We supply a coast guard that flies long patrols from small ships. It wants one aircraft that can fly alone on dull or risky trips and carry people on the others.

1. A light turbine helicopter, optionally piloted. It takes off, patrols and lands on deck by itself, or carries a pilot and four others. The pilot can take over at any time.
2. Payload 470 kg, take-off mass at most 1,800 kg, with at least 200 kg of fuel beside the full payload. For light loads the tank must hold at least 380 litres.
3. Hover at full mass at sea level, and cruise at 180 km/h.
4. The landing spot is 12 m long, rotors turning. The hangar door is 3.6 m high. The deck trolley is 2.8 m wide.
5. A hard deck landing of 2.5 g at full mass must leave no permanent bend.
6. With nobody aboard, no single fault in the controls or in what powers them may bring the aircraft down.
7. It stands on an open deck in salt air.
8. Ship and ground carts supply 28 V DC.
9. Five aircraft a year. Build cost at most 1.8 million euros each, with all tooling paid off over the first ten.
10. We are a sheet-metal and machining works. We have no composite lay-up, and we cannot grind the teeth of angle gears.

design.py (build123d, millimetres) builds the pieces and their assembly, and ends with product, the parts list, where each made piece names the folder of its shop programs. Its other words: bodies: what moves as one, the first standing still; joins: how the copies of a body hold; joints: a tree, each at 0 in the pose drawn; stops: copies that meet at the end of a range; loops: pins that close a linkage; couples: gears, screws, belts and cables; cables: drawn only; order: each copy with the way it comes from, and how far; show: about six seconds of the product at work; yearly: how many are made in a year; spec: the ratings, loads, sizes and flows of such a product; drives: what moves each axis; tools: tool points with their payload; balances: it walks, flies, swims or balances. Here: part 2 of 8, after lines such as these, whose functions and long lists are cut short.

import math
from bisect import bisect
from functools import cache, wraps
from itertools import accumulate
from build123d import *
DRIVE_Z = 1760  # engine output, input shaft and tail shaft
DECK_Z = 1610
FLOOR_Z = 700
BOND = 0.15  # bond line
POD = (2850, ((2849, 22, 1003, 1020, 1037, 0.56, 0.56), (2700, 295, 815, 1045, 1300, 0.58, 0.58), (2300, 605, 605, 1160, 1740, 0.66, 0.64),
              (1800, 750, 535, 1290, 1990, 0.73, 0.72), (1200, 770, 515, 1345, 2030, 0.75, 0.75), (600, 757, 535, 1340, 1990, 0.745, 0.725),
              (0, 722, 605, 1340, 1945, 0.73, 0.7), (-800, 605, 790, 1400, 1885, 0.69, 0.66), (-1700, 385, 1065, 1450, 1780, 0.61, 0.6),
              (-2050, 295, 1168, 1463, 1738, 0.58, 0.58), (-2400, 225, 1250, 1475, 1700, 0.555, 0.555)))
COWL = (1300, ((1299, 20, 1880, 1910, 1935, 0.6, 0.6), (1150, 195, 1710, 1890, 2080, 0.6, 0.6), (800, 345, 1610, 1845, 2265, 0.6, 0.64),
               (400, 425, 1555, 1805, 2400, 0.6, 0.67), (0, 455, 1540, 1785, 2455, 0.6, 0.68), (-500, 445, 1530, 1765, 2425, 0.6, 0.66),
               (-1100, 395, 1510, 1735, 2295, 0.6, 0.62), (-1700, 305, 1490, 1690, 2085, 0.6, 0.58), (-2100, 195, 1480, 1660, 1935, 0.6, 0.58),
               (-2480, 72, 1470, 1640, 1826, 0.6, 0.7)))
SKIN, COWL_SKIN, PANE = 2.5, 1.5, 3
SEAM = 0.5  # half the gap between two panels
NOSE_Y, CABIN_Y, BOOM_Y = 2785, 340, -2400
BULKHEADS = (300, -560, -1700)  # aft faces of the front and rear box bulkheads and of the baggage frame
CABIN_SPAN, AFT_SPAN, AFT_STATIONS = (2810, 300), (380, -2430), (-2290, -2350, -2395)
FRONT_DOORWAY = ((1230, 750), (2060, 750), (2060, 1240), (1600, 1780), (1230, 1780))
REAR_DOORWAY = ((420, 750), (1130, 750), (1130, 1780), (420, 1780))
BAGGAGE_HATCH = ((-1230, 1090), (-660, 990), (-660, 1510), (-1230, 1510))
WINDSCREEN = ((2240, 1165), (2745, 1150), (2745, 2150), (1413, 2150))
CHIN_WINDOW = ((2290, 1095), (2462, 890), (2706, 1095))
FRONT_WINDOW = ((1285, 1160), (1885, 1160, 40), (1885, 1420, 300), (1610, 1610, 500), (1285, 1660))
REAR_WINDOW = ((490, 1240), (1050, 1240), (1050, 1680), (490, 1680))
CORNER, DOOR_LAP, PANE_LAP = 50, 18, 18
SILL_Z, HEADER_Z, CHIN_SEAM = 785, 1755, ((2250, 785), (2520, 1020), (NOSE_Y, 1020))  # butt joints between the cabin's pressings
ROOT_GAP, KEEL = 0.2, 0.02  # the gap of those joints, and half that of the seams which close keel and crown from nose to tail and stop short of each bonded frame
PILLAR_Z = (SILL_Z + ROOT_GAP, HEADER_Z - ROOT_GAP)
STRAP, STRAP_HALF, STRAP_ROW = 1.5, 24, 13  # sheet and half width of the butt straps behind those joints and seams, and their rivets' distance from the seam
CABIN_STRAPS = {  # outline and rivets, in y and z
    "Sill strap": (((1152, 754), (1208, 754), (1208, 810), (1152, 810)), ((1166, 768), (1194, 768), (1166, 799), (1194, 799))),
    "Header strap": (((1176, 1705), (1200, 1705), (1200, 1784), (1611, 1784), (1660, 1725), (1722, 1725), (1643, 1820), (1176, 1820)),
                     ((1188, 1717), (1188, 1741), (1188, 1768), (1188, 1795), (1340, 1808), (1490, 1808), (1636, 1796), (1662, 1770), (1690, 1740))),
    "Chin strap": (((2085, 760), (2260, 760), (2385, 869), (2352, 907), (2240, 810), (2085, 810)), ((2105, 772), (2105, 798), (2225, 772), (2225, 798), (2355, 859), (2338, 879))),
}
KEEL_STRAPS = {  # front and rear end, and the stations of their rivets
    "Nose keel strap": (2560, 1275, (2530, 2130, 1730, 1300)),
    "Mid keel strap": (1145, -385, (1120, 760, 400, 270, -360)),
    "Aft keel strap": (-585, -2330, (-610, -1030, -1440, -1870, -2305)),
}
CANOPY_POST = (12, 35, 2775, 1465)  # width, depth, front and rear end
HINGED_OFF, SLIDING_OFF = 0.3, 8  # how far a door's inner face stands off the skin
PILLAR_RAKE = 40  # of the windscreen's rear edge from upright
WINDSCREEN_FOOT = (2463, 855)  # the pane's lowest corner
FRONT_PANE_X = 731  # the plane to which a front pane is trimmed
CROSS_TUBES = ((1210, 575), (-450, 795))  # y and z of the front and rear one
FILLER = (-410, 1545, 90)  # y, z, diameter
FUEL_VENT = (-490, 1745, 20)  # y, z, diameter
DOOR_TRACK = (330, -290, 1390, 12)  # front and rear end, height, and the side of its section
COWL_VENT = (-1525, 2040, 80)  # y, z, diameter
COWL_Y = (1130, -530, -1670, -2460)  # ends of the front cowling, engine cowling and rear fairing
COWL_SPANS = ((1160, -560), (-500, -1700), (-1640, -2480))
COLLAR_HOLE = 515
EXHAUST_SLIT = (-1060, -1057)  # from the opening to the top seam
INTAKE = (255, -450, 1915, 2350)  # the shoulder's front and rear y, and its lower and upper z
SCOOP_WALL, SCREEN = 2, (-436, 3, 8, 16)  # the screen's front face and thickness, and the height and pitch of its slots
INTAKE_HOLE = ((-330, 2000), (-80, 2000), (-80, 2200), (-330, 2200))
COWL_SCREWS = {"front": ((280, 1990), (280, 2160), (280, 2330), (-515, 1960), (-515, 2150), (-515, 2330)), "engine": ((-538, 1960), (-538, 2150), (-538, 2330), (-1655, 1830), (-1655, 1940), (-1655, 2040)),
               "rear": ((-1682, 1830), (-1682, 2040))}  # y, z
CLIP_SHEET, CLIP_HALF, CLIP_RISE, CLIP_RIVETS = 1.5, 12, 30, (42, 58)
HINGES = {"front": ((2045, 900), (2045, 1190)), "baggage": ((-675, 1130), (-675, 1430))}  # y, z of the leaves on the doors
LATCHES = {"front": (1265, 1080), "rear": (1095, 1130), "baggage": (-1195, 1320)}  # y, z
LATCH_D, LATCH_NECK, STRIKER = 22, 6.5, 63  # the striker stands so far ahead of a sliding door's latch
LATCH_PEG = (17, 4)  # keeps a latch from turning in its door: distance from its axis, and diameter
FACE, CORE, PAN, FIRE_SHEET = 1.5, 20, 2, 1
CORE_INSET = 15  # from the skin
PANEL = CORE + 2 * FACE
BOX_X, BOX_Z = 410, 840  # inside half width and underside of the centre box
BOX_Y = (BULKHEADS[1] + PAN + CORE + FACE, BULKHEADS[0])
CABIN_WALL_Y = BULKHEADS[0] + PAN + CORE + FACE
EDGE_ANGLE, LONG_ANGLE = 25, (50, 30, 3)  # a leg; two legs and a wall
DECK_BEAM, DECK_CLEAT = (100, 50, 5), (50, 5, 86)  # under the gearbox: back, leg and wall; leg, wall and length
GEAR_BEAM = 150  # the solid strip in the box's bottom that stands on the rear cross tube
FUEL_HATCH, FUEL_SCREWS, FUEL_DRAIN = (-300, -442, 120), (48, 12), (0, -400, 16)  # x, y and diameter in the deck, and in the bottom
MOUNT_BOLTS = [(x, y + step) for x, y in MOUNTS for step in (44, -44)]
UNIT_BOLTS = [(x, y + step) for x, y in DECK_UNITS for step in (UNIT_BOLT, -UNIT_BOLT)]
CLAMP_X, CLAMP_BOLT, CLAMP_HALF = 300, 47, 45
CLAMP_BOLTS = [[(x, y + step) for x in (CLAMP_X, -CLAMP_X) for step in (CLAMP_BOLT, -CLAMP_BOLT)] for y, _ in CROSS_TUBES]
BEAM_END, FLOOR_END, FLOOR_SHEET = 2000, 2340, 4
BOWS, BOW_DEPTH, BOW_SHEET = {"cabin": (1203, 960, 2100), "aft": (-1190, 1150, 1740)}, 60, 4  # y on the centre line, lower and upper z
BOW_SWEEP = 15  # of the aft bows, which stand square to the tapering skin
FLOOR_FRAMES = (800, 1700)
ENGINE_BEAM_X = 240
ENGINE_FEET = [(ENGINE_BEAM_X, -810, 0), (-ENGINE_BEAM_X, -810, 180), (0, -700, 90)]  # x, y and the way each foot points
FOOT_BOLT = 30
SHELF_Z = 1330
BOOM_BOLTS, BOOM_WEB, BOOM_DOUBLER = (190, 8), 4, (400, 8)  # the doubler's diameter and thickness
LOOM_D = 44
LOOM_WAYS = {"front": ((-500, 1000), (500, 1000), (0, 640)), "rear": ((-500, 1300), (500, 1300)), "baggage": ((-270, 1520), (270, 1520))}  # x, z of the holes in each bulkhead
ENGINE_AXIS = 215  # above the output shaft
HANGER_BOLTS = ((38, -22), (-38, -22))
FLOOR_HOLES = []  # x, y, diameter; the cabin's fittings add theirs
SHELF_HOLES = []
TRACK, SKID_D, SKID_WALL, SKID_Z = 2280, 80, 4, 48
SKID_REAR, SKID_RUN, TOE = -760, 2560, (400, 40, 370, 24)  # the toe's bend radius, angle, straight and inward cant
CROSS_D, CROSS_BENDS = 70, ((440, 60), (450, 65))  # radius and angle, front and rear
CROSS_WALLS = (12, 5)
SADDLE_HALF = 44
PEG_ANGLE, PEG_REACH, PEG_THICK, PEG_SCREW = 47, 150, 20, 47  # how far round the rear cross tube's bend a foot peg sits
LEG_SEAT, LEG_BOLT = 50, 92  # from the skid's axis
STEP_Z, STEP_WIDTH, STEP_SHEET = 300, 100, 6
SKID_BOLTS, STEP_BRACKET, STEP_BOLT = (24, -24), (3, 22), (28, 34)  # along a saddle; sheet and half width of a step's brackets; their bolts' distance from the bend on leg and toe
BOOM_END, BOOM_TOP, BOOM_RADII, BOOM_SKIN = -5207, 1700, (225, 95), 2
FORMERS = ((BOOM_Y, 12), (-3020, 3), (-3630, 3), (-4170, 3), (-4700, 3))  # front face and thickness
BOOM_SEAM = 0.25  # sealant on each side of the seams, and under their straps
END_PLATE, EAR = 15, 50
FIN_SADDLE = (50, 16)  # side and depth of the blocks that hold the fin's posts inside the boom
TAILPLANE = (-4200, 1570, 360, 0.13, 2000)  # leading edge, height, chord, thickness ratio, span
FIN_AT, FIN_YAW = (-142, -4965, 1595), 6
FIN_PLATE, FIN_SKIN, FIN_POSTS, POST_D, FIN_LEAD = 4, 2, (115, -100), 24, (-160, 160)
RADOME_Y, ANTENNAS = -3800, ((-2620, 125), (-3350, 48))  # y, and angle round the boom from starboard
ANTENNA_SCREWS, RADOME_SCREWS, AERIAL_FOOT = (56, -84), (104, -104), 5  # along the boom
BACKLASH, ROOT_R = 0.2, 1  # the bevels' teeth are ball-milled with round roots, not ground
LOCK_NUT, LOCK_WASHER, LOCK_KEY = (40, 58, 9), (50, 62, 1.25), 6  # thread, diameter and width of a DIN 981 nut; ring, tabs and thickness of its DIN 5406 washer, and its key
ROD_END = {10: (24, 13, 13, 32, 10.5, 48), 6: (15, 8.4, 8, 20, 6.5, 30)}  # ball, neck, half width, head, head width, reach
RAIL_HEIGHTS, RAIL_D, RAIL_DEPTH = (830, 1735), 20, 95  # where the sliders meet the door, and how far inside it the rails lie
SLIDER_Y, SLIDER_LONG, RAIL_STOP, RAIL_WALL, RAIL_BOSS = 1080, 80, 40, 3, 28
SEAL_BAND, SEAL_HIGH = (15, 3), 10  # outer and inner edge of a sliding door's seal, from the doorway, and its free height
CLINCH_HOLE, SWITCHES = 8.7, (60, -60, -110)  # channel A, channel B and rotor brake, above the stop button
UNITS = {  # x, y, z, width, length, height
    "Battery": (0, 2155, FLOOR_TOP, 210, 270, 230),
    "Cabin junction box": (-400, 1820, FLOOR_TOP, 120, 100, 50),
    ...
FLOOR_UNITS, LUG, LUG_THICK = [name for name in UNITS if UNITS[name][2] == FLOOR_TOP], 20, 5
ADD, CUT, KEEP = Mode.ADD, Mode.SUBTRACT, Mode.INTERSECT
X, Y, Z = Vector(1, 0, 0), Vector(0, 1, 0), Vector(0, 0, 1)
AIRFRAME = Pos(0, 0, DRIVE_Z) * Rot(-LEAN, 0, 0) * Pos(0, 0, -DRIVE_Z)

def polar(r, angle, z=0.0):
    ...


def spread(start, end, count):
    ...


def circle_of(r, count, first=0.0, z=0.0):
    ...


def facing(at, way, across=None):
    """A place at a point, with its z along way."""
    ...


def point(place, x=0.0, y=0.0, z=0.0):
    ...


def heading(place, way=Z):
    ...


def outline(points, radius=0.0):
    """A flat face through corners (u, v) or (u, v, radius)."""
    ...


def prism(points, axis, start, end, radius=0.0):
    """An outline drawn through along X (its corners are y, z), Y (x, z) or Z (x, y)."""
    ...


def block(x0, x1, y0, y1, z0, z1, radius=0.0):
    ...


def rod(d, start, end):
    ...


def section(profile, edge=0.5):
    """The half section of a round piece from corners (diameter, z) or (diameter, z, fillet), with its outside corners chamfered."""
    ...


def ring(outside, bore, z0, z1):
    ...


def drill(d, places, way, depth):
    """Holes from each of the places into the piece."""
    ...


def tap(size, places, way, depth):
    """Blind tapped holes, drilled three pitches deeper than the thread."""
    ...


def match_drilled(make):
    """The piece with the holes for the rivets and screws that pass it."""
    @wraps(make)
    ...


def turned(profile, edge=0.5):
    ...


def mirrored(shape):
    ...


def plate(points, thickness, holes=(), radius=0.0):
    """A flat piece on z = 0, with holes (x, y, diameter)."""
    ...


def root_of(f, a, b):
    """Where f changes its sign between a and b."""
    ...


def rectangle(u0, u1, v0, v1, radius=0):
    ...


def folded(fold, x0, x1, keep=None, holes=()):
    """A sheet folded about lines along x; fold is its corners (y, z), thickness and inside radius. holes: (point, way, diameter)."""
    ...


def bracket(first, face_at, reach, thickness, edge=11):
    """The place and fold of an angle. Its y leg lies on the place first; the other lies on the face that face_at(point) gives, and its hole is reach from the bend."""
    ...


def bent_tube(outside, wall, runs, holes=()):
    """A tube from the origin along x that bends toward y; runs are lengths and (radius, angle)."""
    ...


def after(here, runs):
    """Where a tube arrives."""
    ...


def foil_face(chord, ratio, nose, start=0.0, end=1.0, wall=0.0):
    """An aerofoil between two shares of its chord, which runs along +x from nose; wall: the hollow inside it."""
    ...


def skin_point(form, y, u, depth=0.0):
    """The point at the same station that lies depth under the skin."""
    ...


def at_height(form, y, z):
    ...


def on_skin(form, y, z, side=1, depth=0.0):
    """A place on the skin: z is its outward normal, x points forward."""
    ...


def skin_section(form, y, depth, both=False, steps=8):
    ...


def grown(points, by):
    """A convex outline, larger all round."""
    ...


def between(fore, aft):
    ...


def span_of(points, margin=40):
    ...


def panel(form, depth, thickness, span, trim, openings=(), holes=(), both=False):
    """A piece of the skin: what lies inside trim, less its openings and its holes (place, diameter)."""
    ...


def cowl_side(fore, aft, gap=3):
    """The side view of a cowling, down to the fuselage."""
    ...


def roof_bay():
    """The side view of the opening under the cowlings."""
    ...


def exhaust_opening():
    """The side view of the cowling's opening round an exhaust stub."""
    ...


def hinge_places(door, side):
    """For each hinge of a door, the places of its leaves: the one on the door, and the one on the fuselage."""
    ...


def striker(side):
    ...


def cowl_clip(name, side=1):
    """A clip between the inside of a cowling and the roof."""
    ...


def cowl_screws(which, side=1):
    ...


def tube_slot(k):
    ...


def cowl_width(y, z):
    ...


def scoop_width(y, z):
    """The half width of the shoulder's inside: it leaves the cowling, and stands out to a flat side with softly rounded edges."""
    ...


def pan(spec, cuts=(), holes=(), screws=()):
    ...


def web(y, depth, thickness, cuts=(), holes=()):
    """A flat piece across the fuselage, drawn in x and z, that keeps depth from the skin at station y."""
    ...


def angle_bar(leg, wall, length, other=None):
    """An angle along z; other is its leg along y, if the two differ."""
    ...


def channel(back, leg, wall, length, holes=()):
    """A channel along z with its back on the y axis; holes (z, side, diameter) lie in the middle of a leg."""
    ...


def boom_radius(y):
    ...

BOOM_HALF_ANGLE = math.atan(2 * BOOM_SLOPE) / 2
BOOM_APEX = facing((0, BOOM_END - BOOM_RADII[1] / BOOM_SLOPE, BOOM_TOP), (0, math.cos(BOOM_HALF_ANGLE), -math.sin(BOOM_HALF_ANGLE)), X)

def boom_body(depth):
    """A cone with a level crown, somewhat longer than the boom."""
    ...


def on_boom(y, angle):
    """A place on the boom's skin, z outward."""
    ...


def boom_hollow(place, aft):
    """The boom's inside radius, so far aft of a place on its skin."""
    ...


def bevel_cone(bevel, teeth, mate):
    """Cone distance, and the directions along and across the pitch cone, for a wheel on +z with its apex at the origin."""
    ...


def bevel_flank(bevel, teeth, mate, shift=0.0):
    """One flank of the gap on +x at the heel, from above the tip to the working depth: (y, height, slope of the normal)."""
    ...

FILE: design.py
def bevel_turn(bevel, teeth, mate, spiral, s):
    """How far a spiral tooth is turned about the axis, at the share s of the cone distance."""
    distance, along, _ = bevel_cone(bevel, teeth, mate)
    return math.degrees(math.tan(math.radians(spiral)) * math.log(s / (1 - bevel[1] / distance / 2)) / along.X)


def cut_bevel_teeth(bevel, teeth, mate, shift=0.0, spiral=0, root=ROOT_R):
    distance, along, across = bevel_cone(bevel, teeth, mate)
    flank, ends = bevel_flank(bevel, teeth, mate, shift), []
    for s in spread(1 - (bevel[1] + 3) / distance, 1 + 1 / distance, 4 if spiral else 2):
        spot = lambda y, h: (along * (distance * s) + across * h + Y * y).rotate(Axis.Z, bevel_turn(bevel, teeth, mate, spiral, s))
        y, h, slope = flank[-1]
        cy, ch = y * s - root * math.cos(slope), h * s + root * math.sin(slope)
        middle = (slope + math.pi / 2) / 2
        sides = [[Edge.make_spline([spot(side * y * s, h * s) for y, h, _ in flank]),
                  Edge.make_three_point_arc(spot(side * y * s, h * s), spot(side * (cy + root * math.cos(middle)), ch - root * math.sin(middle)), spot(side * cy, ch - root))] for side in (1, -1)]
        ends.append(Wire([*sides[0], Edge.make_line(sides[0][1] @ 1, sides[1][1] @ 1), *sides[1][::-1], *[Edge.make_line(side[0] @ 0, spot(0, flank[0][1] + bevel[0])) for side in sides]]))
    gap = Solid.make_loft(ends, ruled=not spiral)
    add([gap.rotate(Axis.Z, 360 * k / teeth) for k in range(teeth)], mode=CUT)


def rod_end(size):
    ball, _, _, head, width, reach = ROD_END[size]
    with BuildPart() as end:
        add(rod(head, (-width / 2, 0, 0), (width / 2, 0, 0)))
        add(rod(size, (0, 0, 0), (0, 0, reach)))
        Sphere(ball / 2 + 0.03, rotation=(0, 90, 0), mode=CUT)
    return end.part


def rod_end_ball(size):
    ball, neck, half, *_ = ROD_END[size]
    shoulder = math.sqrt(ball ** 2 - neck ** 2) / 2
    with BuildPart() as piece:
        with BuildSketch(Plane.XZ):
            with BuildLine():
                Polyline((neck / 2, shoulder), (neck / 2, half), (size / 2, half), (size / 2, -half), (neck / 2, -half), (neck / 2, -shoulder))
                ThreePointArc((neck / 2, -shoulder), (ball / 2, 0), (neck / 2, shoulder))
            make_face()
        revolve(axis=Axis.Z)
    return piece.part


def eye(frame, face, direction, size=10):
    """The place of a rod end's ball that is bolted to a face; z is its bolt."""
    return frame * facing(Vector(face) + Vector(direction) * ROD_END[size][2], direction)


def toward(ball, other):
    """A rod end on that ball, pointing at a place."""
    return facing(point(ball), point(other) - point(ball), heading(ball))


def apart(a, b):
    return (point(a) - point(b)).length


def tapped_rod(outside, size, length, depth):
    with BuildPart() as bar:
        revolve(section([(0, 0), (outside, 0), (outside, length), (0, length)]), Axis.Z)
        tap(size, [(0, 0, 0)], Z, depth)
        tap(size, [(0, 0, length)], -Z, depth)
    return bar.part


def star(hub, radius, half, angles):
    """A round plate with lugs whose flat ends lie at radius."""
    face = Face(Wire.make_circle(hub))
    lugs = [Rot(0, 0, a) * outline([(hub - 22, -half - 22), (radius, -half, 4), (radius, half, 4), (hub - 22, half + 22)]) for a in angles]
    face = face.fuse(*lugs).clean().face()
    return face.fillet_2d(12, [v for v in face.vertices() if Vector(v).length < hub + 10 and any(e.geom_type == GeomType.LINE and e.distance_to(v) < 0.01 for e in face.edges())])


def rail_frame(z, side=1):
    """On a sliding door's inner face, z outward and x along its rail."""
    seat = on_skin(POD, SLIDER_Y, z, side, -SLIDING_OFF)
    return facing((point(seat).X, SLIDER_Y, point(seat).Z), (heading(seat).X, 0, heading(seat).Z), Y)


def rail_tee(z, x, depth):
    """A boss round the rail, x ahead of the slider, with a stem to the face that lies depth under the skin."""
    axis, half, boss = rail_frame(z) * Pos(x, 0, -RAIL_DEPTH), SLIDER_LONG / 2, RAIL_BOSS / 2
    inside = lambda p: (p - point(on_skin(POD, p.Y, p.Z, 1, depth))).dot(heading(axis))
    reach = lambda u: min(root_of(lambda s: inside(point(axis, u, v, s)), RAIL_DEPTH - 25, RAIL_DEPTH + 5) for v in (boss, -boss))
    foot = [(u, round(reach(u) - 0.06, 2)) for u in (12, -12)]
    with BuildPart() as tee:
        extrude(Pos(0, 0, -boss) * outline([(-half, -boss), (half, -boss), (half, boss), (12, boss, 6.5), *foot, (-12, boss, 6.5), (-half, boss)]), RAIL_BOSS, dir=Z)
        drill(RAIL_D + 0.1, [(-half, 0, 0)], X, SLIDER_LONG)
    return tee.part


def unit_feet(name):
    """On the cabin floor a unit is screwed down by its lugs; on the shelf, from below."""
    width, length = UNITS[name][3:5]
    return [(sx * (width / 2 - 22), sy * (length / 2 + (LUG / 2 if name in FLOOR_UNITS else -28)), 0) for sx in (1, -1) for sy in (1, -1)]


def boxed_unit(name):
    """A bought box with lugs or tapped feet, a lid and two sockets on it."""
    width, length, height = UNITS[name][3:]
    with BuildPart() as unit:
        add(block(-width / 2, width / 2, -length / 2, length / 2, 0, height - 6, 8))
        add(block(-width / 2 + 3, width / 2 - 3, -length / 2 + 3, length / 2 - 3, height - 6, height, 6))
        add([rod(26, (x, 0, height), (x, 0, height + 16)) for x in (28, -28)])
        if name in FLOOR_UNITS:
            add(block(-width / 2, width / 2, -length / 2 - LUG, length / 2 + LUG, 0, LUG_THICK, 8))
        drill(6.6 if name in FLOOR_UNITS else 6, unit_feet(name), Z, 12)
    return unit.part


# Standard parts
NUTS = {4: (7, 3.2, 5), 5: (8, 4.7, 6.2), 6: (10, 5.2, 7), 8: (13, 6.8, 9.2), 10: (16, 8.4, 11.4), 12: (18, 10.8, 14.4), 16: (24, 14.8, 19.6), 20: (30, 18, 24)}  # flats, hexagon, height
HEADS = {3: (5.5, 2.5), 4: (7, 3), 5: (8.5, 4), 6: (10, 5), 8: (13, 6), 10: (16, 8), 12: (18, 10), 16: (24, 14), 20: (30, 17)}  # diameter, socket


def hexagon(flats, z0, z1):
    return prism([tuple(p)[:2] for p in circle_of(flats / math.sqrt(3), 6)], "Z", z0, z1)


@cache
def make_cap_screw(size, length):
    head, socket = HEADS[size]
    with BuildPart() as screw:
        revolve(section([(0, -length), (size, -length), (size, 0), (head, 0), (head, size), (0, size)], 0), Axis.Z)
        add(hexagon(socket, 0.45 * size, size), mode=CUT)
    return screw.part


@cache
def make_button_screw(size, length):
    head, high = {5: (9.5, 2.75), 6: (10.5, 3.3), 8: (14, 4.4)}[size]
    with BuildPart() as screw:
        revolve(section([(0, -length), (size, -length), (size, 0), (head, 0), (head, 0.15 * high), (0.85 * head, 0.5 * high), (0.45 * head, high), (0, high)], 0), Axis.Z)
        add(hexagon(0.5 * size, 0.4 * high, high), mode=CUT)
    return screw.part


@cache
def make_rivet(d, grip):
    """A solid rivet as set."""
    head = [(0.5 * d, 0.6 * d), (1.35 * d, 0.35 * d), (1.75 * d, 0), (d, 0)]
    return turned([(0, 0.6 * d), *head, *[(across, -grip - z) for across, z in head[::-1]], (0, -grip - 0.6 * d)], 0)


@cache
def make_blind_rivet(d, grip):
    """A structural blind rivet as set."""
    return turned([(0, 0.3 * d), (1.2 * d, 0.3 * d), (2 * d, 0), (d, 0), (d, -grip), (1.5 * d, -grip - 0.1 * d), (1.5 * d, -grip - 0.6 * d), (0, -grip - 0.6 * d)], 0)


def make_dowel(d, length):
    return turned([(0, 0), (d, 0), (d, length), (0, length)])


@cache
def make_nut(size):
    flats, high, overall = NUTS[size]
    with BuildPart() as nut:
        add(hexagon(flats, 0, high))
        add(rod(0.9 * flats, (0, 0, high), (0, 0, overall)))
        drill(size, [(0, 0, 0)], Z, overall)
    return nut.part


@cache
def make_thin_nut(size):
    with BuildPart() as nut:
        add(hexagon({6: 10, 10: 16, 16: 24, 22: 32}[size], 0, size / 2))
        drill(size, [(0, 0, 0)], Z, size)
    return nut.part


@cache
def make_clinch_nut():
    return turned([(6, -0.9), (CLINCH_HOLE, -0.9), (CLINCH_HOLE, 0), (11, 0), (11, 4), (6, 4)], 0)


def make_o_ring(bore, cord):
    with BuildPart() as seal:
        Torus((bore + cord) / 2, cord / 2)
    return seal.part


@cache
def make_shaft_nut(size, outside, width):
    """A slotted locknut."""
    with BuildPart() as nut:
        revolve(section(ring(outside, size, 0, width)), Axis.Z)
        with PolarLocations(outside / 2, 4):
            Box(5, 6, 3 * width, mode=CUT)
    return nut.part


def make_lock_washer():
    """DIN 5406: its key lies in the shaft's keyway, and one tab is bent into a slot of the nut."""
    (size, nut, _), (rim, tabs, thick), key = LOCK_NUT, LOCK_WASHER, LOCK_KEY
    with BuildPart() as washer:
        revolve(section(ring(rim, size + 0.1, 0, thick), 0), Axis.Z)
        add([Rot(0, 0, angle) * block(rim / 2 - 1, tabs / 2, -2.5, 2.5, 0, thick) for angle in range(30, 360, 30)])
        add([block(rim / 2 - 1, nut / 2 - 0.5, -2.5, 2.5, 0, thick), block(nut / 2 - 0.5 - thick, nut / 2 - 0.5, -2.5, 2.5, 0, thick + 4)])
        add(block(-size / 2 - 1, 2.5 - size / 2, 0.1 - key / 2, key / 2 - 0.1, 0, thick))
    return washer.part


def keyway_of(start, end):
    """The floor and the two end centres of the keyway for a lock washer, from its seat out through the shaft's end."""
    return LOCK_NUT[0] / 2 - 3.5, start - math.copysign(0.5, end - start), end + math.copysign(LOCK_KEY, end - start)


def cut_keyway(start, end):
    (floor, *ends), half = keyway_of(start, end), LOCK_KEY / 2
    add(prism(rectangle(-half, half, min(ends) - half, max(ends) + half, half), "X", -floor - 4, -floor), mode=CUT)


def screw_in(size, flats, *top, bore=0):
    """A bought fitting: thread, hexagon, and the corners of what stands on it."""
    with BuildPart() as fitting:
        add([rod(size, (0, 0, -11), (0, 0, 0)), hexagon(flats, 0, 8)])
        if top:
            revolve(section([(0, 8), *top, (0, top[-1][1])], 0), Axis.Z)
        if bore:
            drill(bore, [(0, 0, -11)], Z, 11 + top[-1][1])
    return fitting.part


@cache
def make_ring(outside, bore, width):
    """A bearing's ring, a seal, a washer or a retaining ring, on z = 0."""
    return turned(ring(outside, bore, 0, width), 0)


@cache
def make_circlip(bore, outside, width):
    with BuildPart() as clip:
        revolve(section(ring(outside, bore, 0, width), 0), Axis.Z, 335)
    return clip.part


def race(bore, outside):
    return bore + 0.32 * (outside - bore)


def make_inner_ring(bore, outside, width):
    return make_ring(race(bore, outside), bore, width)


def make_outer_ring(bore, outside, width):
    return make_ring(outside, race(bore, outside) + 0.1, width)


# Fuselage skins, doors, glazing and cowlings
def cabin_panel(trim, *openings, holes=()):
    return panel(POD, 0, SKIN, CABIN_SPAN, prism(trim, "X", KEEL, 900), [prism(points, "X", 0, 900, CORNER) for points in openings], [(place, 6.6) for place in holes])


@match_drilled
def make_cabin_belly_right():
    slot = tube_slot(0)
    return cabin_panel([(CABIN_Y + SEAM, 300), slot[0], *slot[:0:-1], (NOSE_Y, 300), *CHIN_SEAM[::-1], (CABIN_Y + SEAM, SILL_Z)], FRONT_DOORWAY, REAR_DOORWAY, CHIN_WINDOW)


@match_drilled
def make_cabin_roof_right():
    return cabin_panel(rectangle(CABIN_Y + SEAM, 2000, HEADER_Z, 2200), FRONT_DOORWAY, REAR_DOORWAY, WINDSCREEN)


@match_drilled
def make_front_pillar_right():
    trim = [(1500, PILLAR_Z[0]), *[(y - ROOT_GAP / 3 * (y < NOSE_Y), z + ROOT_GAP) for y, z in CHIN_SEAM], (NOSE_Y, PILLAR_Z[1]), (1500, PILLAR_Z[1])]
    return cabin_panel(trim, FRONT_DOORWAY, WINDSCREEN, CHIN_WINDOW, holes=[fixed for _, fixed in hinge_places("front", 1)])


@match_drilled
def make_centre_pillar_right():
    return cabin_panel(rectangle(1000, 1400, *PILLAR_Z), FRONT_DOORWAY, REAR_DOORWAY, holes=[striker(1)])


@match_drilled
def make_rear_pillar_right():
    return cabin_panel(rectangle(CABIN_Y + SEAM, 600, *PILLAR_Z), REAR_DOORWAY)


def make_cabin_belly_left():
    return mirrored(make_cabin_belly_right())


def make_cabin_roof_left():
    return mirrored(make_cabin_roof_right())


def make_front_pillar_left():
    return mirrored(make_front_pillar_right())


def make_centre_pillar_left():
    return mirrored(make_centre_pillar_right())


def make_rear_pillar_left():
    return mirrored(make_rear_pillar_right())


def cabin_strap(name):
    corners = CABIN_STRAPS[name][0]
    return panel(POD, SKIN + BOND, STRAP, span_of(corners), prism(corners, "X", 0, 900, 6))


@match_drilled
def make_sill_strap_right():
    return cabin_strap("Sill strap")


def make_sill_strap_left():
    return mirrored(make_sill_strap_right())


@match_drilled
def make_header_strap_right():
    return cabin_strap("Header strap")


def make_header_strap_left():
    return mirrored(make_header_strap_right())


@match_drilled
def make_chin_strap_right():
    return cabin_strap("Chin strap")


def make_chin_strap_left():
    return mirrored(make_chin_strap_right())


def keel_span(name):
    fore, aft, _ = KEEL_STRAPS[name]
    return (fore + 40, aft - 40) if fore > 0 else AFT_SPAN


def keel_strap(name):
    """Joins the two halves of the belly from outside."""
    fore, aft, _ = KEEL_STRAPS[name]
    return panel(POD, -BOND - STRAP, STRAP, keel_span(name), block(-STRAP_HALF, STRAP_HALF, aft, fore, 0, 1400, 8), both=True)


@match_drilled
def make_nose_keel_strap():
    return keel_strap("Nose keel strap")


@match_drilled
def make_mid_keel_strap():
    return keel_strap("Mid keel strap")


@match_drilled
def make_aft_keel_strap():
    return keel_strap("Aft keel strap")


@match_drilled
def make_front_cowling_clip():
    return folded(cowl_clip("Front cowling clip")[2], -CLIP_HALF, CLIP_HALF)


@match_drilled
def make_engine_cowling_clip():
    return folded(cowl_clip("Engine cowling clip")[2], -CLIP_HALF, CLIP_HALF)


def make_canopy_post():
    """Lies between the windscreens; drawn in y and z."""
    width, depth, fore, aft = CANOPY_POST
    a, b = (math.sqrt(POD[0] - y) for y in (fore, aft))
    with BuildPart() as post:
        with BuildSketch():
            with BuildLine():
                outer, inner = (Spline([tuple(skin_point(POD, POD[0] - (a + (b - a) * k / 12) ** 2, 1, under))[1:] for k in range(13)]) for under in (SKIN + 0.35, depth))
                for end in (0, 1):
                    Line(outer @ end, inner @ end)
            make_face()
        extrude(amount=width)
    return post.part


def aft_holes():
    return [(fixed, 6.6) for _, fixed in hinge_places("baggage", 1)]


def aft_skin(hatch=(), holes=()):
    return panel(POD, 0, SKIN, AFT_SPAN, prism(between(CABIN_Y - SEAM, BOOM_Y + SEAM), "X", KEEL, 900), [prism(roof_bay(), "X", 0, 900), prism(tube_slot(1), "X", 0, 900), *hatch], holes)


@match_drilled
def make_aft_skin_right():
    return aft_skin()


@match_drilled
def make_aft_skin_left():
    return mirrored(aft_skin([prism(BAGGAGE_HATCH, "X", 0, 900, CORNER)], [*aft_holes(), (on_skin(POD, *FILLER[:2]), FILLER[2]), (on_skin(POD, *FUEL_VENT[:2]), FUEL_VENT[2])]))


def nose_dome(depth):
    """A dome that laps over the cabin's open end."""
    stations = [POD[0] - (k / 2) ** 2 for k in range(6, 22, 2)]
    return Solid.make_loft([skin_section(POD, y, depth, True) for y in stations])


def make_nose_cap():
    with BuildPart() as cap:
        add(nose_dome(-BOND - SKIN).moved(Pos()))
        add(block(-400, 400, NOSE_Y - 20, POD[0], 600, 1400), mode=KEEP)
        add(nose_dome(-BOND) & block(-400, 400, NOSE_Y - 40, POD[0] - 9 - SKIN, 600, 1400), mode=CUT)
    return cap.part


DOORS = {"front": (FRONT_DOORWAY, HINGED_OFF, FRONT_WINDOW), "rear": (REAR_DOORWAY, SLIDING_OFF, REAR_WINDOW), "baggage": (BAGGAGE_HATCH, HINGED_OFF, None)}


def door_holes(which):
    latch, (reach, peg) = on_skin(POD, *LATCHES[which]), LATCH_PEG
    return [(latch, LATCH_D + 0.5), (latch * Pos(reach if which in HINGES else -reach, 0), peg + 0.2)] + [(on_skin(POD, y, z), 6.6) for y, z in HINGES.get(which, ())]


@cache
def door(which):
    way_in, off, window = DOORS[which]
    trim = prism(grown(way_in, DOOR_LAP), "X", 0, 900, CORNER + DOOR_LAP)
    return panel(POD, -off - SKIN, SKIN, span_of(way_in), trim, [prism(window, "X", 0, 900, CORNER)] if window else [], door_holes(which))


def make_front_door_right():
    return door("front")


def make_front_door_left():
    return mirrored(door("front"))


@match_drilled
def make_sliding_door_right():
    return door("rear")


def make_sliding_door_left():
    return mirrored(make_sliding_door_right())


@cache
def make_door_seal_right():
    """Bonded to the door's lap and drawn at its free height: the cabin's skin squeezes it by a fifth."""
    outer, inner = (prism(grown(REAR_DOORWAY, by), "X", 0, 900, CORNER + by) for by in SEAL_BAND)
    return panel(POD, BOND / 3 - SLIDING_OFF, SEAL_HIGH, span_of(REAR_DOORWAY), outer, [inner])


def make_door_seal_left():
    return mirrored(make_door_seal_right())


def make_door_track():
    """The rail behind a sliding door, which guards the skin from the open door; drawn in x and y."""
    fore, aft, z, side = DOOR_TRACK
    skin = lambda y: max(point(on_skin(POD, y, z + rise)).X for rise in (side / 2, 0, -side / 2))
    stations, under_seal = [fore + (aft - fore) * k / 8 for k in range(9)], skin(REAR_DOORWAY[0][0] - DOOR_LAP) - 1
    with BuildPart() as track:
        with BuildSketch(Plane.XY.offset(-side / 2)):
            with BuildLine():
                foot = Spline([(skin(y) + BOND / 2, y) for y in stations])
                Polyline(foot @ 0, *[(min(skin(y) + side, under_seal), y) for y in stations], foot @ 1)
            make_face()
        extrude(amount=side)
    return track.part


def make_baggage_door():
    return mirrored(door("baggage"))


RAKED = Pos(0, *WINDSCREEN_FOOT) * Rot(PILLAR_RAKE, 0, 0)  # a windscreen's own axes in the airframe
WINDSCREEN_SPAN = (2830, 1430)


@cache
def make_windscreen_right():
    with BuildPart() as pane:
        add(RAKED.inverse() * panel(POD, SKIN + BOND, PANE, WINDSCREEN_SPAN, RAKED * block(CANOPY_POST[0] / 2 + BOND, 900, 0, 1000, 0, 2000)))
    return pane.part


def make_windscreen_left():
    return mirrored(make_windscreen_right())


@cache
def make_front_pane_right():
    rear, sill = FRONT_WINDOW[0]
    return panel(POD, BOND - HINGED_OFF, PANE, span_of(FRONT_WINDOW, 130), block(FRONT_PANE_X, 900, rear - PANE_LAP, 2200, sill - PANE_LAP, 1800))


def make_front_pane_left():
    return mirrored(make_front_pane_right())


@cache
def make_rear_pane_right():
    return panel(POD, BOND - SLIDING_OFF, PANE, span_of(REAR_WINDOW, 130), prism(grown(REAR_WINDOW, PANE_LAP), "X", 0, 900))


def make_rear_pane_left():
    return mirrored(make_rear_pane_right())


def cowling(k, which, openings=(), vents=()):
    trim = prism(cowl_side(COWL_Y[k] - SEAM, COWL_Y[k + 1] + SEAM), "X", SEAM, 900)
    return panel(COWL, 0, COWL_SKIN, COWL_SPANS[k], trim, openings, [(place, 6.6) for place in cowl_screws(which)] + [(on_skin(COWL, y, z), d) for y, z, d in vents])


@cache
def make_front_cowling_right():
    return cowling(0, "front", [rod(COLLAR_HOLE, (0, 0, 2200), (0, 0, 2600)), prism(INTAKE_HOLE, "X", 0, 900, 30)])


def make_front_cowling_left():
    return mirrored(make_front_cowling_right())


@cache
def make_engine_cowling_right():
    return cowling(1, "engine", [prism(exhaust_opening(), "X", 0, 900), block(0, 900, *EXHAUST_SLIT, 2250, 2500)], [COWL_VENT])


def make_engine_cowling_left():
    return mirrored(make_engine_cowling_right())


def make_rear_fairing():
    trim = prism(cowl_side(COWL_Y[2] - SEAM, COWL_Y[3], 10), "X", -900, 900)
    return panel(COWL, 0, COWL_SKIN, COWL_SPANS[2], trim, holes=[(place, 6.6) for side in (1, -1) for place in cowl_screws("rear", side)], both=True)


def scoop_body(wall=0.0):
    """What lies inside the shoulder, or inside its outer face."""
    fore, aft, bottom, top = INTAKE

    def rib(y):
        slope = lambda z: math.hypot(1, scoop_width(y, z + 0.5) - scoop_width(y, z - 0.5), scoop_width(y + 0.5, z) - scoop_width(y - 0.5, z))
        points = [Vector(scoop_width(y, z) + wall * slope(z), y, z) for z in spread(bottom - 15, top + 15, 48)]
        corners = [points[-1], Vector(0, y, top + 15), Vector(0, y, bottom - 15), points[0]]
        return Wire([Edge.make_spline(points, parameters=list(range(48))), *(Edge.make_line(a, b) for a, b in zip(corners, corners[1:]))])
    return Solid.make_loft([rib(y) for y in spread(fore + 20, aft - 20, 16)])


@cache
def make_intake_scoop_right():
    fore, aft, bottom, top = INTAKE
    with BuildPart() as scoop:
        add(scoop_body(SCOOP_WALL))
        add(block(100, 900, aft, fore, bottom, top), mode=KEEP)
        add(scoop_body(), mode=CUT)
    return scoop.part


def make_intake_screen():
    """Closes the shoulder's mouth; drawn in x and z."""
    (y, thickness, slot, pitch), (_, _, bottom, top) = SCREEN, INTAKE
    heights = spread(bottom + 28, top - 28, 40)
    inner, outer = lambda z: cowl_width(y, z) + 0.5, lambda z: scoop_width(y, z) - 0.3
    with BuildPart() as screen:
        with BuildSketch():
            with BuildLine():
                edges = [Spline([(width(z), z) for z in heights]) for width in (inner, outer)]
                for end in (0, 1):
                    Line(edges[0] @ end, edges[1] @ end)
            make_face()
            for z in range(bottom + 65, top - 50, pitch):
                start, end = inner(z - slot) + slot, min(outer(z - slot), outer(z + slot)) - slot
                with Locations(((start + end) / 2, z)):
                    SlotCenterToCenter(end - start, slot, mode=CUT)
        extrude(amount=thickness, dir=Z)
    return screen.part


def make_intake_scoop_left():
    return mirrored(make_intake_scoop_right())


# Centre box, frames, floor and firewalls
UNDER_SKIN, UNDER_COWL = SKIN + BOND, COWL_SKIN + BOND
FRONT_PAN = (POD, BULKHEADS[0], 75, UNDER_SKIN, PAN)  # form, web, flange, depth, thickness
REAR_PAN = (POD, BULKHEADS[1], 45, UNDER_SKIN, PAN)
BAGGAGE_PAN = (POD, BULKHEADS[2], 40, UNDER_SKIN, PAN)
BOOM_PAN = (POD, BOOM_Y, 50, UNDER_SKIN, BOOM_WEB)
HOOP_PAN = (COWL, BULKHEADS[0], -36, UNDER_COWL, FIRE_SHEET)
FRONT_FIRE_PAN = (COWL, BULKHEADS[1] - FIRE_SHEET, 62, UNDER_COWL, FIRE_SHEET)
REAR_FIRE_PAN = (COWL, BULKHEADS[2] - FIRE_SHEET, 62, UNDER_COWL, FIRE_SHEET)
DRIVE_BAY = [(-260, DECK_Z, 20), (260, DECK_Z, 20), (260, 2100), (-260, 2100)]
RADIO_HATCH = rectangle(-170, 170, SHELF_Z + 10, SHELF_Z + 220, 30)
HAND_HOLE = rectangle(-150, 150, SHELF_Z - 122, SHELF_Z - 48, 20)  # to the screws under the shelf
BOOM_CENTRE = POD[1][-1][3]
BOX_OUT, BOX_LONG, EDGE_LONG = BOX_X + PANEL, BOX_Y[1] - BOX_Y[0], DECK_Z - BOX_Z - sum(LONG_ANGLE[:2])


def loom_holes(which):
    return [(x, z, LOOM_D) for x, z in LOOM_WAYS[which]]


def tongue(half, z):
    """What is cut from a cowling frame on each side of the tongue that reaches into the fuselage."""
    return [rectangle(half, 900, 1000, z), rectangle(-900, -half, 1000, z)]


def screws_at(y):
    return [place for which in COWL_SCREWS for side in (1, -1) for place in cowl_screws(which, side) if abs(point(place).Y - y) < 70]


@match_drilled
def make_front_bulkhead_pan():
    return pan(FRONT_PAN, holes=loom_holes("front"))


@match_drilled
def make_front_bulkhead_core():
    return web(BULKHEADS[0], CORE_INSET, CORE, holes=loom_holes("front"))


@match_drilled
def make_front_bulkhead_face():
    return web(BULKHEADS[0], CORE_INSET, FACE, holes=loom_holes("front"))


@match_drilled
def make_rear_bulkhead_pan():
    return pan(REAR_PAN, [DRIVE_BAY], loom_holes("rear"))


@match_drilled
def make_rear_bulkhead_core():
    return web(BULKHEADS[1], CORE_INSET, CORE, [DRIVE_BAY], loom_holes("rear"))


@match_drilled
def make_rear_bulkhead_face():
    return web(BULKHEADS[1], CORE_INSET, FACE, [DRIVE_BAY], loom_holes("rear"))


@match_drilled
def make_baggage_frame():
    return pan(BAGGAGE_PAN, [rectangle(-160, 160, DECK_Z, 2100), RADIO_HATCH, HAND_HOLE], loom_holes("baggage"))


def boom_bolts():
    return [(p.X, p.Y + BOOM_CENTRE) for p in circle_of(*BOOM_BOLTS, 22.5)]


def boom_frame_holes():
    return [(0, BOOM_CENTRE + 20, 200)] + [(x, z, 9) for x, z in boom_bolts()]


@match_drilled
def make_boom_frame():
    return pan(BOOM_PAN, holes=boom_frame_holes())


@match_drilled
def make_boom_doubler():
    """Backs the boom frame's web out to its corner, under the heads of the boom's bolts."""
    with BuildPart() as doubler:
        with BuildSketch(), Locations((0, BOOM_CENTRE)):
            Circle(BOOM_DOUBLER[0] / 2)
        extrude(amount=BOOM_DOUBLER[1])
        for x, z, d in boom_frame_holes():
            drill(d, [(x, z, 0)], Z, BOOM_DOUBLER[1])
    return doubler.part


@match_drilled
def make_cowling_hoop():
    return pan(HOOP_PAN, tongue(290, 1975) + [rectangle(-300, 300, 1000, 1840)], [(0, 2160, 200)], screws_at(BULKHEADS[0]))


@match_drilled
def make_front_firewall():
    holes = [(0, DRIVE_Z + ENGINE_AXIS, 190), (0, DRIVE_Z, 150), (220, 1700, LOOM_D), (-220, 1700, LOOM_D)]
    return pan(FRONT_FIRE_PAN, tongue(290, 1925) + [rectangle(-300, 300, 1000, DECK_Z + 2)], holes, screws_at(BULKHEADS[1]))


@match_drilled
def make_rear_firewall():
    shaft_way = [(-20, 1000), (20, 1000), (20, DRIVE_Z + 20, 19), (-20, DRIVE_Z + 20, 19)]
    cuts = tongue(195, 1797) + [rectangle(-300, 300, 1000, DECK_Z + 2), shaft_way]
    return pan(REAR_FIRE_PAN, cuts, [(x, DRIVE_Z + z, 6.6) for x, z in HANGER_BOLTS], screws_at(BULKHEADS[2]))


def box_side(thickness):
    return plate(rectangle(*BOX_Y, BOX_Z + PANEL, DECK_Z), thickness, [(*FILLER[:2], 64)])


def deck_layer(thickness, d):
    return plate(rectangle(-BOX_X, BOX_X, *BOX_Y), thickness, [(x, y, d) for x, y in MOUNT_BOLTS + UNIT_BOLTS] + [FUEL_HATCH])


def bottom_layer(thickness, aft, fore, d=None):
    """The box's sides stand on its bottom."""
    return plate(rectangle(-BOX_OUT, BOX_OUT, aft, fore), thickness, [(x, y, d) for x, y in CLAMP_BOLTS[1]] + [FUEL_DRAIN] if d else [])


@match_drilled
def make_box_side_face():
    return box_side(FACE)


@match_drilled
def make_box_side_core():
    return box_side(CORE)


@match_drilled
def make_deck_face():
    return deck_layer(FACE, 11)


@match_drilled
def make_deck_core():
    return deck_layer(CORE, 36.2)


@match_drilled
def make_box_bottom_face():
    return bottom_layer(FACE, *BOX_Y, 11)


@match_drilled
def make_box_bottom_core():
    return bottom_layer(CORE, BOX_Y[0] + GEAR_BEAM + BOND, BOX_Y[1])


@match_drilled
def make_gear_beam():
    return bottom_layer(CORE, BOX_Y[0], BOX_Y[0] + GEAR_BEAM, 10)


def make_panel_insert():
    """Keeps a mount's bolt from crushing the deck."""
    return turned(ring(36, 11, 0, CORE))


def make_deck_insert():
    return turned(ring(36, 10, 0, CORE))


@match_drilled
def make_long_angle():
    leg, other, wall = LONG_ANGLE
    return angle_bar(leg, wall, BOX_LONG, other)


@match_drilled
def make_edge_angle():
    return angle_bar(EDGE_ANGLE, 2, EDGE_LONG)


@match_drilled
def make_deck_beam():
    """Carries two gearbox mounts from bulkhead to bulkhead; drilled in both legs, so that one piece serves both sides."""
    return channel(*DECK_BEAM, BOX_LONG, [(y - BOX_Y[0], side, 11) for x, y in MOUNT_BOLTS if x > 0 for side in (1, -1)])


@match_drilled
def make_deck_cleat():
    return angle_bar(*DECK_CLEAT)


@match_drilled
def make_beam_cleat():
    return angle_bar(40, 3, 36)


@match_drilled
def make_floor_beam():
    return channel(80, 40, 3, BEAM_END - CABIN_WALL_Y, [(y - CABIN_WALL_Y, -1, 11) for x, y in CLAMP_BOLTS[0] if x > 0])


def make_floor_beam_left():
    return mirrored(make_floor_beam())


def floor_frame(y):
    notches = [rectangle(side * CLAMP_X - 20.1, side * CLAMP_X + 20.1, FLOOR_Z - 80.1, 3000) for side in (1, -1)]
    return web(y, UNDER_SKIN + 0.1, 3, [rectangle(-900, 900, FLOOR_Z, 3000), *notches], [(x, 630, 70) for x in (0, 150, -150)])


@match_drilled
def make_rear_floor_frame():
    return floor_frame(FLOOR_FRAMES[0])


@match_drilled
def make_front_floor_frame():
    return floor_frame(FLOOR_FRAMES[1])


def bow(y, low, high):
    """A half frame that stiffens the skin."""
    with BuildPart() as frame:
        add(web(y + BOW_SHEET, UNDER_SKIN, BOW_SHEET))
        add(block(SEAM, 900, low, high, 0, BOW_SHEET), mode=KEEP)
        add(web(y, BOW_DEPTH, BOW_SHEET), mode=CUT)
    return frame.part


def make_cabin_bow():
    """Notched over the header strap."""
    y, corners = BOWS["cabin"][0], CABIN_STRAPS["Header strap"][0]
    with BuildPart() as frame:
        add(bow(*BOWS["cabin"]))
        add(block(SEAM, 900, corners[2][1] - 4, corners[-1][1] + 4, 0, BOW_SHEET) - web(y, UNDER_SKIN + 2 * STRAP, BOW_SHEET), mode=CUT)
    return frame.part

def make_aft_bow():
    centre, low, high = BOWS["aft"]
    sweep, heights = math.radians(BOW_SWEEP), [low + (high - low) * k / 24 for k in range(25)]

    def edge_point(z, depth):
        under = lambda y: skin_point(POD, y, at_height(POD, y, z), depth)
        p = under(root_of(lambda y: y - centre + under(y).X * math.tan(sweep), centre - 200, centre))
        return p.X / math.cos(sweep), p.Z

    with BuildPart() as frame:
        with BuildSketch():
            with BuildLine():
                outer = Spline(*[edge_point(z, UNDER_SKIN) for z in heights])
                inner = Spline(*[edge_point(z, BOW_DEPTH) for z in heights])
                Line(outer @ 0, inner @ 0)
                Line(outer @ 1, inner @ 1)
            make_face()
        extrude(amount=BOW_SHEET, dir=Z)
    return frame.part


@match_drilled
def make_cabin_floor():
    stations = [CABIN_WALL_Y, 400, 600, 900, 1300, 1600, 1850, 2050, 2200, FLOOR_END]
    edge = [(round(point(on_skin(POD, y, FLOOR_Z, depth=14)).X), y) for y in stations]
    return plate(edge + [(-x, y) for x, y in edge[::-1]], FLOOR_SHEET, FLOOR_HOLES)


def foot_bolts():
    return [point(Pos(x, y) * Rot(0, 0, turn), 0, step) for x, y, turn in ENGINE_FEET for step in (FOOT_BOLT, -FOOT_BOLT)]


ENGINE_DECK_Y = (BULKHEADS[2] + PAN, BULKHEADS[1])
ENGINE_CLEAT_Z = DECK_Z - FIRE_SHEET - 30 - 18  # centred on the beams


@match_drilled
def make_engine_deck():
    aft, fore = ENGINE_DECK_Y
    return plate([(-300, aft), (300, aft), (480, fore), (-480, fore)], FIRE_SHEET, [(p.X, p.Y, 9) for p in foot_bolts()] + [(150, -1500, LOOM_D), (-150, -1500, LOOM_D)])


@match_drilled
def make_engine_beam():
    aft, fore = ENGINE_DECK_Y
    return channel(60, 40, 3, fore - aft, [(p.Y - aft, side, d) for p in foot_bolts()[:2] for side, d in ((1, 9), (-1, 9))])


@match_drilled
def make_engine_cross_beam():
    """Carries the engine's front foot between the two engine beams."""
    half = ENGINE_BEAM_X - 20
    return channel(60, 40, 3, 2 * half, [(half + p.X, side, 9) for p in foot_bolts()[4:] for side in (1, -1)])


BAGGAGE_FOLD = ([(BULKHEADS[2] + PAN, 1200), (BULKHEADS[2] + PAN, 1160), (BULKHEADS[1], 860), (BULKHEADS[1], 900)], 3, 4)
DOUBLER_Y = BOOM_Y + BOOM_WEB + BOOM_DOUBLER[1]  # its front face
SHELF_FOLD = ([(DOUBLER_Y, SHELF_Z + 30), (DOUBLER_Y, SHELF_Z - 2), (BULKHEADS[2] - 2, SHELF_Z - 2), (BULKHEADS[2] - 2, SHELF_Z - 40)], 2, 2)


@match_drilled
def make_baggage_floor():
    return folded(BAGGAGE_FOLD, -400, 400, prism([(-195, -1710), (195, -1710), (195, -1680), (380, -580), (380, -550), (-380, -550), (-380, -580), (-195, -1680)], "Z", 0, 2000))


@match_drilled
def make_radio_shelf():
    plan = prism([(-100, -2410), (100, -2410), (100, -2370), (200, -2150), (290, -1730), (290, -1690), (-290, -1690), (-290, -1730), (-200, -2150), (-100, -2370)], "Z", 0, 2000)
    return folded(SHELF_FOLD, -300, 300, plan, [((x, y, SHELF_Z), Z, d) for x, y, d in SHELF_HOLES])


# Skid gear
GROUND = AIRFRAME.inverse()
SKID_RUNS = [SKID_RUN, TOE[:2], TOE[2]]


def cross_centre(k):
    return point(AIRFRAME, 0, *CROSS_TUBES[k])


def cross_runs(k):
    radius, angle = CROSS_BENDS[k]
    turn = math.radians(angle)
    leg = (cross_centre(k).Z - SKID_Z - radius * (1 - math.cos(turn))) / math.sin(turn)
    return [leg - LEG_SEAT, (radius, angle), TRACK - 2 * (leg * math.cos(turn) + radius * math.sin(turn)), (radius, angle), leg - LEG_SEAT]


def saddle_place(k, side):
    return Pos(side * TRACK / 2, cross_centre(k).Y, SKID_Z) * Rot(0, side * (CROSS_BENDS[k][1] - 90), 0)


def skid_place(side):
    return Pos(side * TRACK / 2, SKID_REAR, SKID_Z) * Rot(0, -side * TOE[3], 0) * facing((0, 0, 0), X, Y)


def cross_tube(k):
    runs = cross_runs(k)
    return bent_tube(CROSS_D, CROSS_WALLS[k], runs, [((LEG_BOLT - LEG_SEAT, 0, 0), Z, 8.4), (point(after(Pos(), runs), LEG_SEAT - LEG_BOLT), Z, 8.4)])


@match_drilled
def make_front_cross_tube():
    return cross_tube(0)


def make_rear_cross_tube():
    return cross_tube(1)


@match_drilled
def make_skid():
    return bent_tube(SKID_D, SKID_WALL, SKID_RUNS)


@match_drilled
def make_skid_left():
    return bent_tube(SKID_D, SKID_WALL, SKID_RUNS)


def step_brackets(side):
    """Under the step on the front leg, and over it on the toe: the place of each one's bolt on its tube, and the bracket."""
    leg, toe = saddle_place(0, side), skid_place(side) * after(Pos(), SKID_RUNS)
    level = lambda start, way, z: start + way * ((z - start.Z) / way.Z)
    under, over = STEP_Z - STEP_SHEET / 2, STEP_Z + STEP_SHEET / 2
    on_leg = facing(level(point(leg, 0, CROSS_D / 2), heading(leg), under - STEP_BOLT[0]), Y)
    on_toe = facing(level(point(toe, 0, SKID_D / 2), heading(toe, X), over) + heading(toe, X) * STEP_BOLT[1], heading(toe, Y))
    return [(place, *bracket(place, lambda p: facing((p.X, p.Y, z), way), (24, 44), STEP_BRACKET[0], 12)) for place, z, way in ((on_leg, under, -Z), (on_toe, over, Z))]


@match_drilled
def make_leg_bracket():
    return folded(step_brackets(1)[0][2], -STEP_BRACKET[1], STEP_BRACKET[1])


@match_drilled
def make_toe_bracket():
    return folded(step_brackets(1)[1][2], -STEP_BRACKET[1], STEP_BRACKET[1])


def make_skid_cap():
    bore = SKID_D - 2 * SKID_WALL - 0.3
    return turned([(0, -20), (bore, -20), (bore, 0), (SKID_D, 0), (SKID_D, 4), (56, 16), (0, 16)])


@match_drilled
def make_skid_saddle():
    """Joins a cross tube's leg to the skid, and is the wear shoe."""
    half = SADDLE_HALF
    with BuildPart() as saddle:
        add(rod(2 * SKID_Z, (0, -half, 0), (0, half, 0)))
        add(prism([*(tuple(polar(SKID_Z, a))[:2] for a in (169, 11)), (half + 2, 55), (-half - 2, 55)], "Y", -half, half))
        add(rod(2 * half + 4, (0, 0, 55), (0, 0, 115)) & block(-half - 2, half + 2, -half, half, 55, 115))
        drill(SKID_D + 0.2, [(0, -half, 0)], Y, 2 * half)
        drill(CROSS_D + 0.2, [(0, 0, LEG_SEAT)], Z, 65)
        drill(8.4, [(0, -half, LEG_BOLT)], Y, 2 * half)
    return saddle.part


def make_tube_clamp():
    reach = CLAMP_BOLT + 12
    with BuildPart() as half:
        add(prism([(-reach, 0, 3), (reach, 0, 3), (reach, CLAMP_HALF - 0.5), (-reach, CLAMP_HALF - 0.5)], "X", -20, 20))
        drill(CROSS_D, [(-20, 0, CLAMP_HALF)], X, 40)
        drill(11, [(0, CLAMP_BOLT, 0), (0, -CLAMP_BOLT, 0)], Z, CLAMP_HALF)
    return half.part


PEG_BORE, PEG_EAR = CROSS_D + 0.2, 16


def peg_half(*crown):
    """Half of a split clamp round the rear cross tube, which runs along z."""
    ear = PEG_SCREW + 8
    side = [(0.5, ear), (PEG_EAR, ear, 2), (PEG_EAR, PEG_SCREW - 9, 3.5), (PEG_EAR + 12, PEG_SCREW - 9, 8), *crown]
    extrude(Pos(0, 0, -PEG_THICK / 2) * outline(side + [(x, -y, *r) for x, y, *r in side[::-1]]), PEG_THICK, dir=Z)
    drill(PEG_BORE, [(0, 0, -PEG_THICK)], Z, 2 * PEG_THICK)


def make_foot_peg():
    with BuildPart() as peg:
        peg_half((52, 12, 20), (PEG_REACH, 12, 8))
        drill(6, [(0, side * PEG_SCREW, 0) for side in (1, -1)], X, PEG_EAR)
    return peg.part


def make_peg_cap():
    with BuildPart() as cap:
        peg_half((43, 18, 12))
        drill(6.6, [(0, side * PEG_SCREW, 0) for side in (1, -1)], X, PEG_EAR)
    return cap.part


@match_drilled
def make_step():
    """The tread between the front leg and the skid's toe, notched for both."""
    toe = skid_place(1) * after(Pos(), SKID_RUNS)
    tubes = [(point(saddle_place(0, 1)), heading(saddle_place(0, 1)), CROSS_D), (point(toe), heading(toe, X), SKID_D)]
    meets = [p + along * ((STEP_Z - p.Z) / along.Z) for p, along, _ in tubes]
    with BuildPart() as step:
        with BuildSketch(Plane.XY.offset(-STEP_SHEET / 2)):
            Polygon(*[(p.X + side * STEP_WIDTH / 2, p.Y + end) for p, side, end in ((meets[0], -1, 10), (meets[0], 1, 10), (meets[1], 1, -35), (meets[1], -1, -35))], align=None)
            for p, (_, along, d) in zip(meets, tubes):
                with Locations((p.X, p.Y)):
                    Ellipse((d / 2 + STEP_SHEET / 2 * math.sqrt(1 - along.Z ** 2)) / along.Z + 1.5, d / 2 + 0.8, rotation=math.degrees(math.atan2(along.Y, along.X)), mode=CUT)
        extrude(amount=STEP_SHEET)
    return step.part


# Boom and tail surfaces
FIN = Pos(*FIN_AT) * Rot(0, 0, FIN_YAW) * facing((0, 0, 0), X, Y)  # x forward, y up, z to starboard
POST_LENGTH, POST_THREAD = 268, 208


def tailplane_place(x):
    return facing((x, *TAILPLANE[:2]), X, -Y)


def tailplane_hole():
    return foil_face(*TAILPLANE[2:4], 0).outer_wire().offset_2d(0.1, Kind.INTERSECTION)


def aerial_places():
    return [on_boom(y, angle) for y, angle in (*ANTENNAS, (RADOME_Y, -90))]


def keel_holes():
    """The radome's lead and screws pass the seam between the boom's halves."""
    radome = aerial_places()[2]
    return [(radome, 16), *((radome * Pos(x, 0), 7) for x in RADOME_SCREWS)]


def boom_half(side):
    with BuildPart() as half:
        add(boom_body(0))
        add(boom_body(BOOM_SKIN), mode=CUT)
        for place, d in [(place, 16) for place in aerial_places()[:2]] + keel_holes():
            drill(d, [point(place, z=5)], -heading(place), 10)
        add(block(*sorted((side * BOOM_SEAM, side * 300)), BOOM_END, BOOM_Y, 1000, 2000), mode=KEEP)
        for y, thickness in (*FORMERS, (BOOM_END + END_PLATE, END_PLATE)):
            deep = BOOM_TOP - boom_radius(y) + math.sqrt((boom_radius(y) - BOOM_SKIN) ** 2 - (EAR + 1) ** 2)
            add(block(-100, 100, y - thickness - 1, y + 1, deep, 1800), mode=CUT)
        extrude(tailplane_place(-300) * Face(tailplane_hole()), 600, dir=X, mode=CUT)
        drill(POST_D + 0.1, [point(FIN, x) for x in FIN_POSTS], heading(FIN), 400)
    return half.part


@match_drilled
def make_boom_right():
    return boom_half(1)


@match_drilled
def make_boom_left():
    return boom_half(-1)


def post_crossing(x, start, end):
    """Where a fin post passes the boom's skin, z outward and x forward."""
    spot, slope = lambda s: point(BOOM_APEX.inverse() * FIN, x, 0, s), math.tan(BOOM_HALF_ANGLE)
    p = spot(root_of(lambda s: math.hypot(spot(s).X, spot(s).Y) - spot(s).Z * slope, start, end))
    return BOOM_APEX * facing(p, Vector(p.X, p.Y).normalized() - Z * slope, Z) * Pos(0, 0, -BOOM_SKIN - BOND / 2)


FIN_SADDLES = [(x, post_crossing(x, *reach)) for reach in ((POST_LENGTH / 2, POST_LENGTH), (0, POST_LENGTH / 2)) for x in FIN_POSTS]  # starboard, then port


def fin_saddle(k):
    (x, place), (side, depth) = FIN_SADDLES[k], FIN_SADDLE
    radius, post = math.floor(boom_hollow(place, side / 2)), place.inverse() * FIN
    with BuildPart() as saddle:
        add(rod(2 * radius, (-side / 2, 0, -radius), (side / 2, 0, -radius)))
        add(block(-side, side, -side / 2, side / 2, -depth, 1), mode=KEEP)
        drill(POST_D + 0.1 * (k > 1), [point(post, x)], heading(post), POST_LENGTH)  # tapped on the starboard side
    return saddle.part


@match_drilled
def make_fin_saddle_a():
    return fin_saddle(0)


@match_drilled
def make_fin_saddle_b():
    return fin_saddle(1)


@match_drilled
def make_fin_saddle_c():
    return fin_saddle(2)


@match_drilled
def make_fin_saddle_d():
    return fin_saddle(3)


def former_rim(y):
    """Height of the centre, and radius, of a former's rim at a station."""
    radius = boom_radius(y)
    return BOOM_TOP - radius, radius * math.cos(2 * BOOM_HALF_ANGLE) ** 0.5 / math.cos(BOOM_HALF_ANGLE) - BOOM_SKIN - BOND
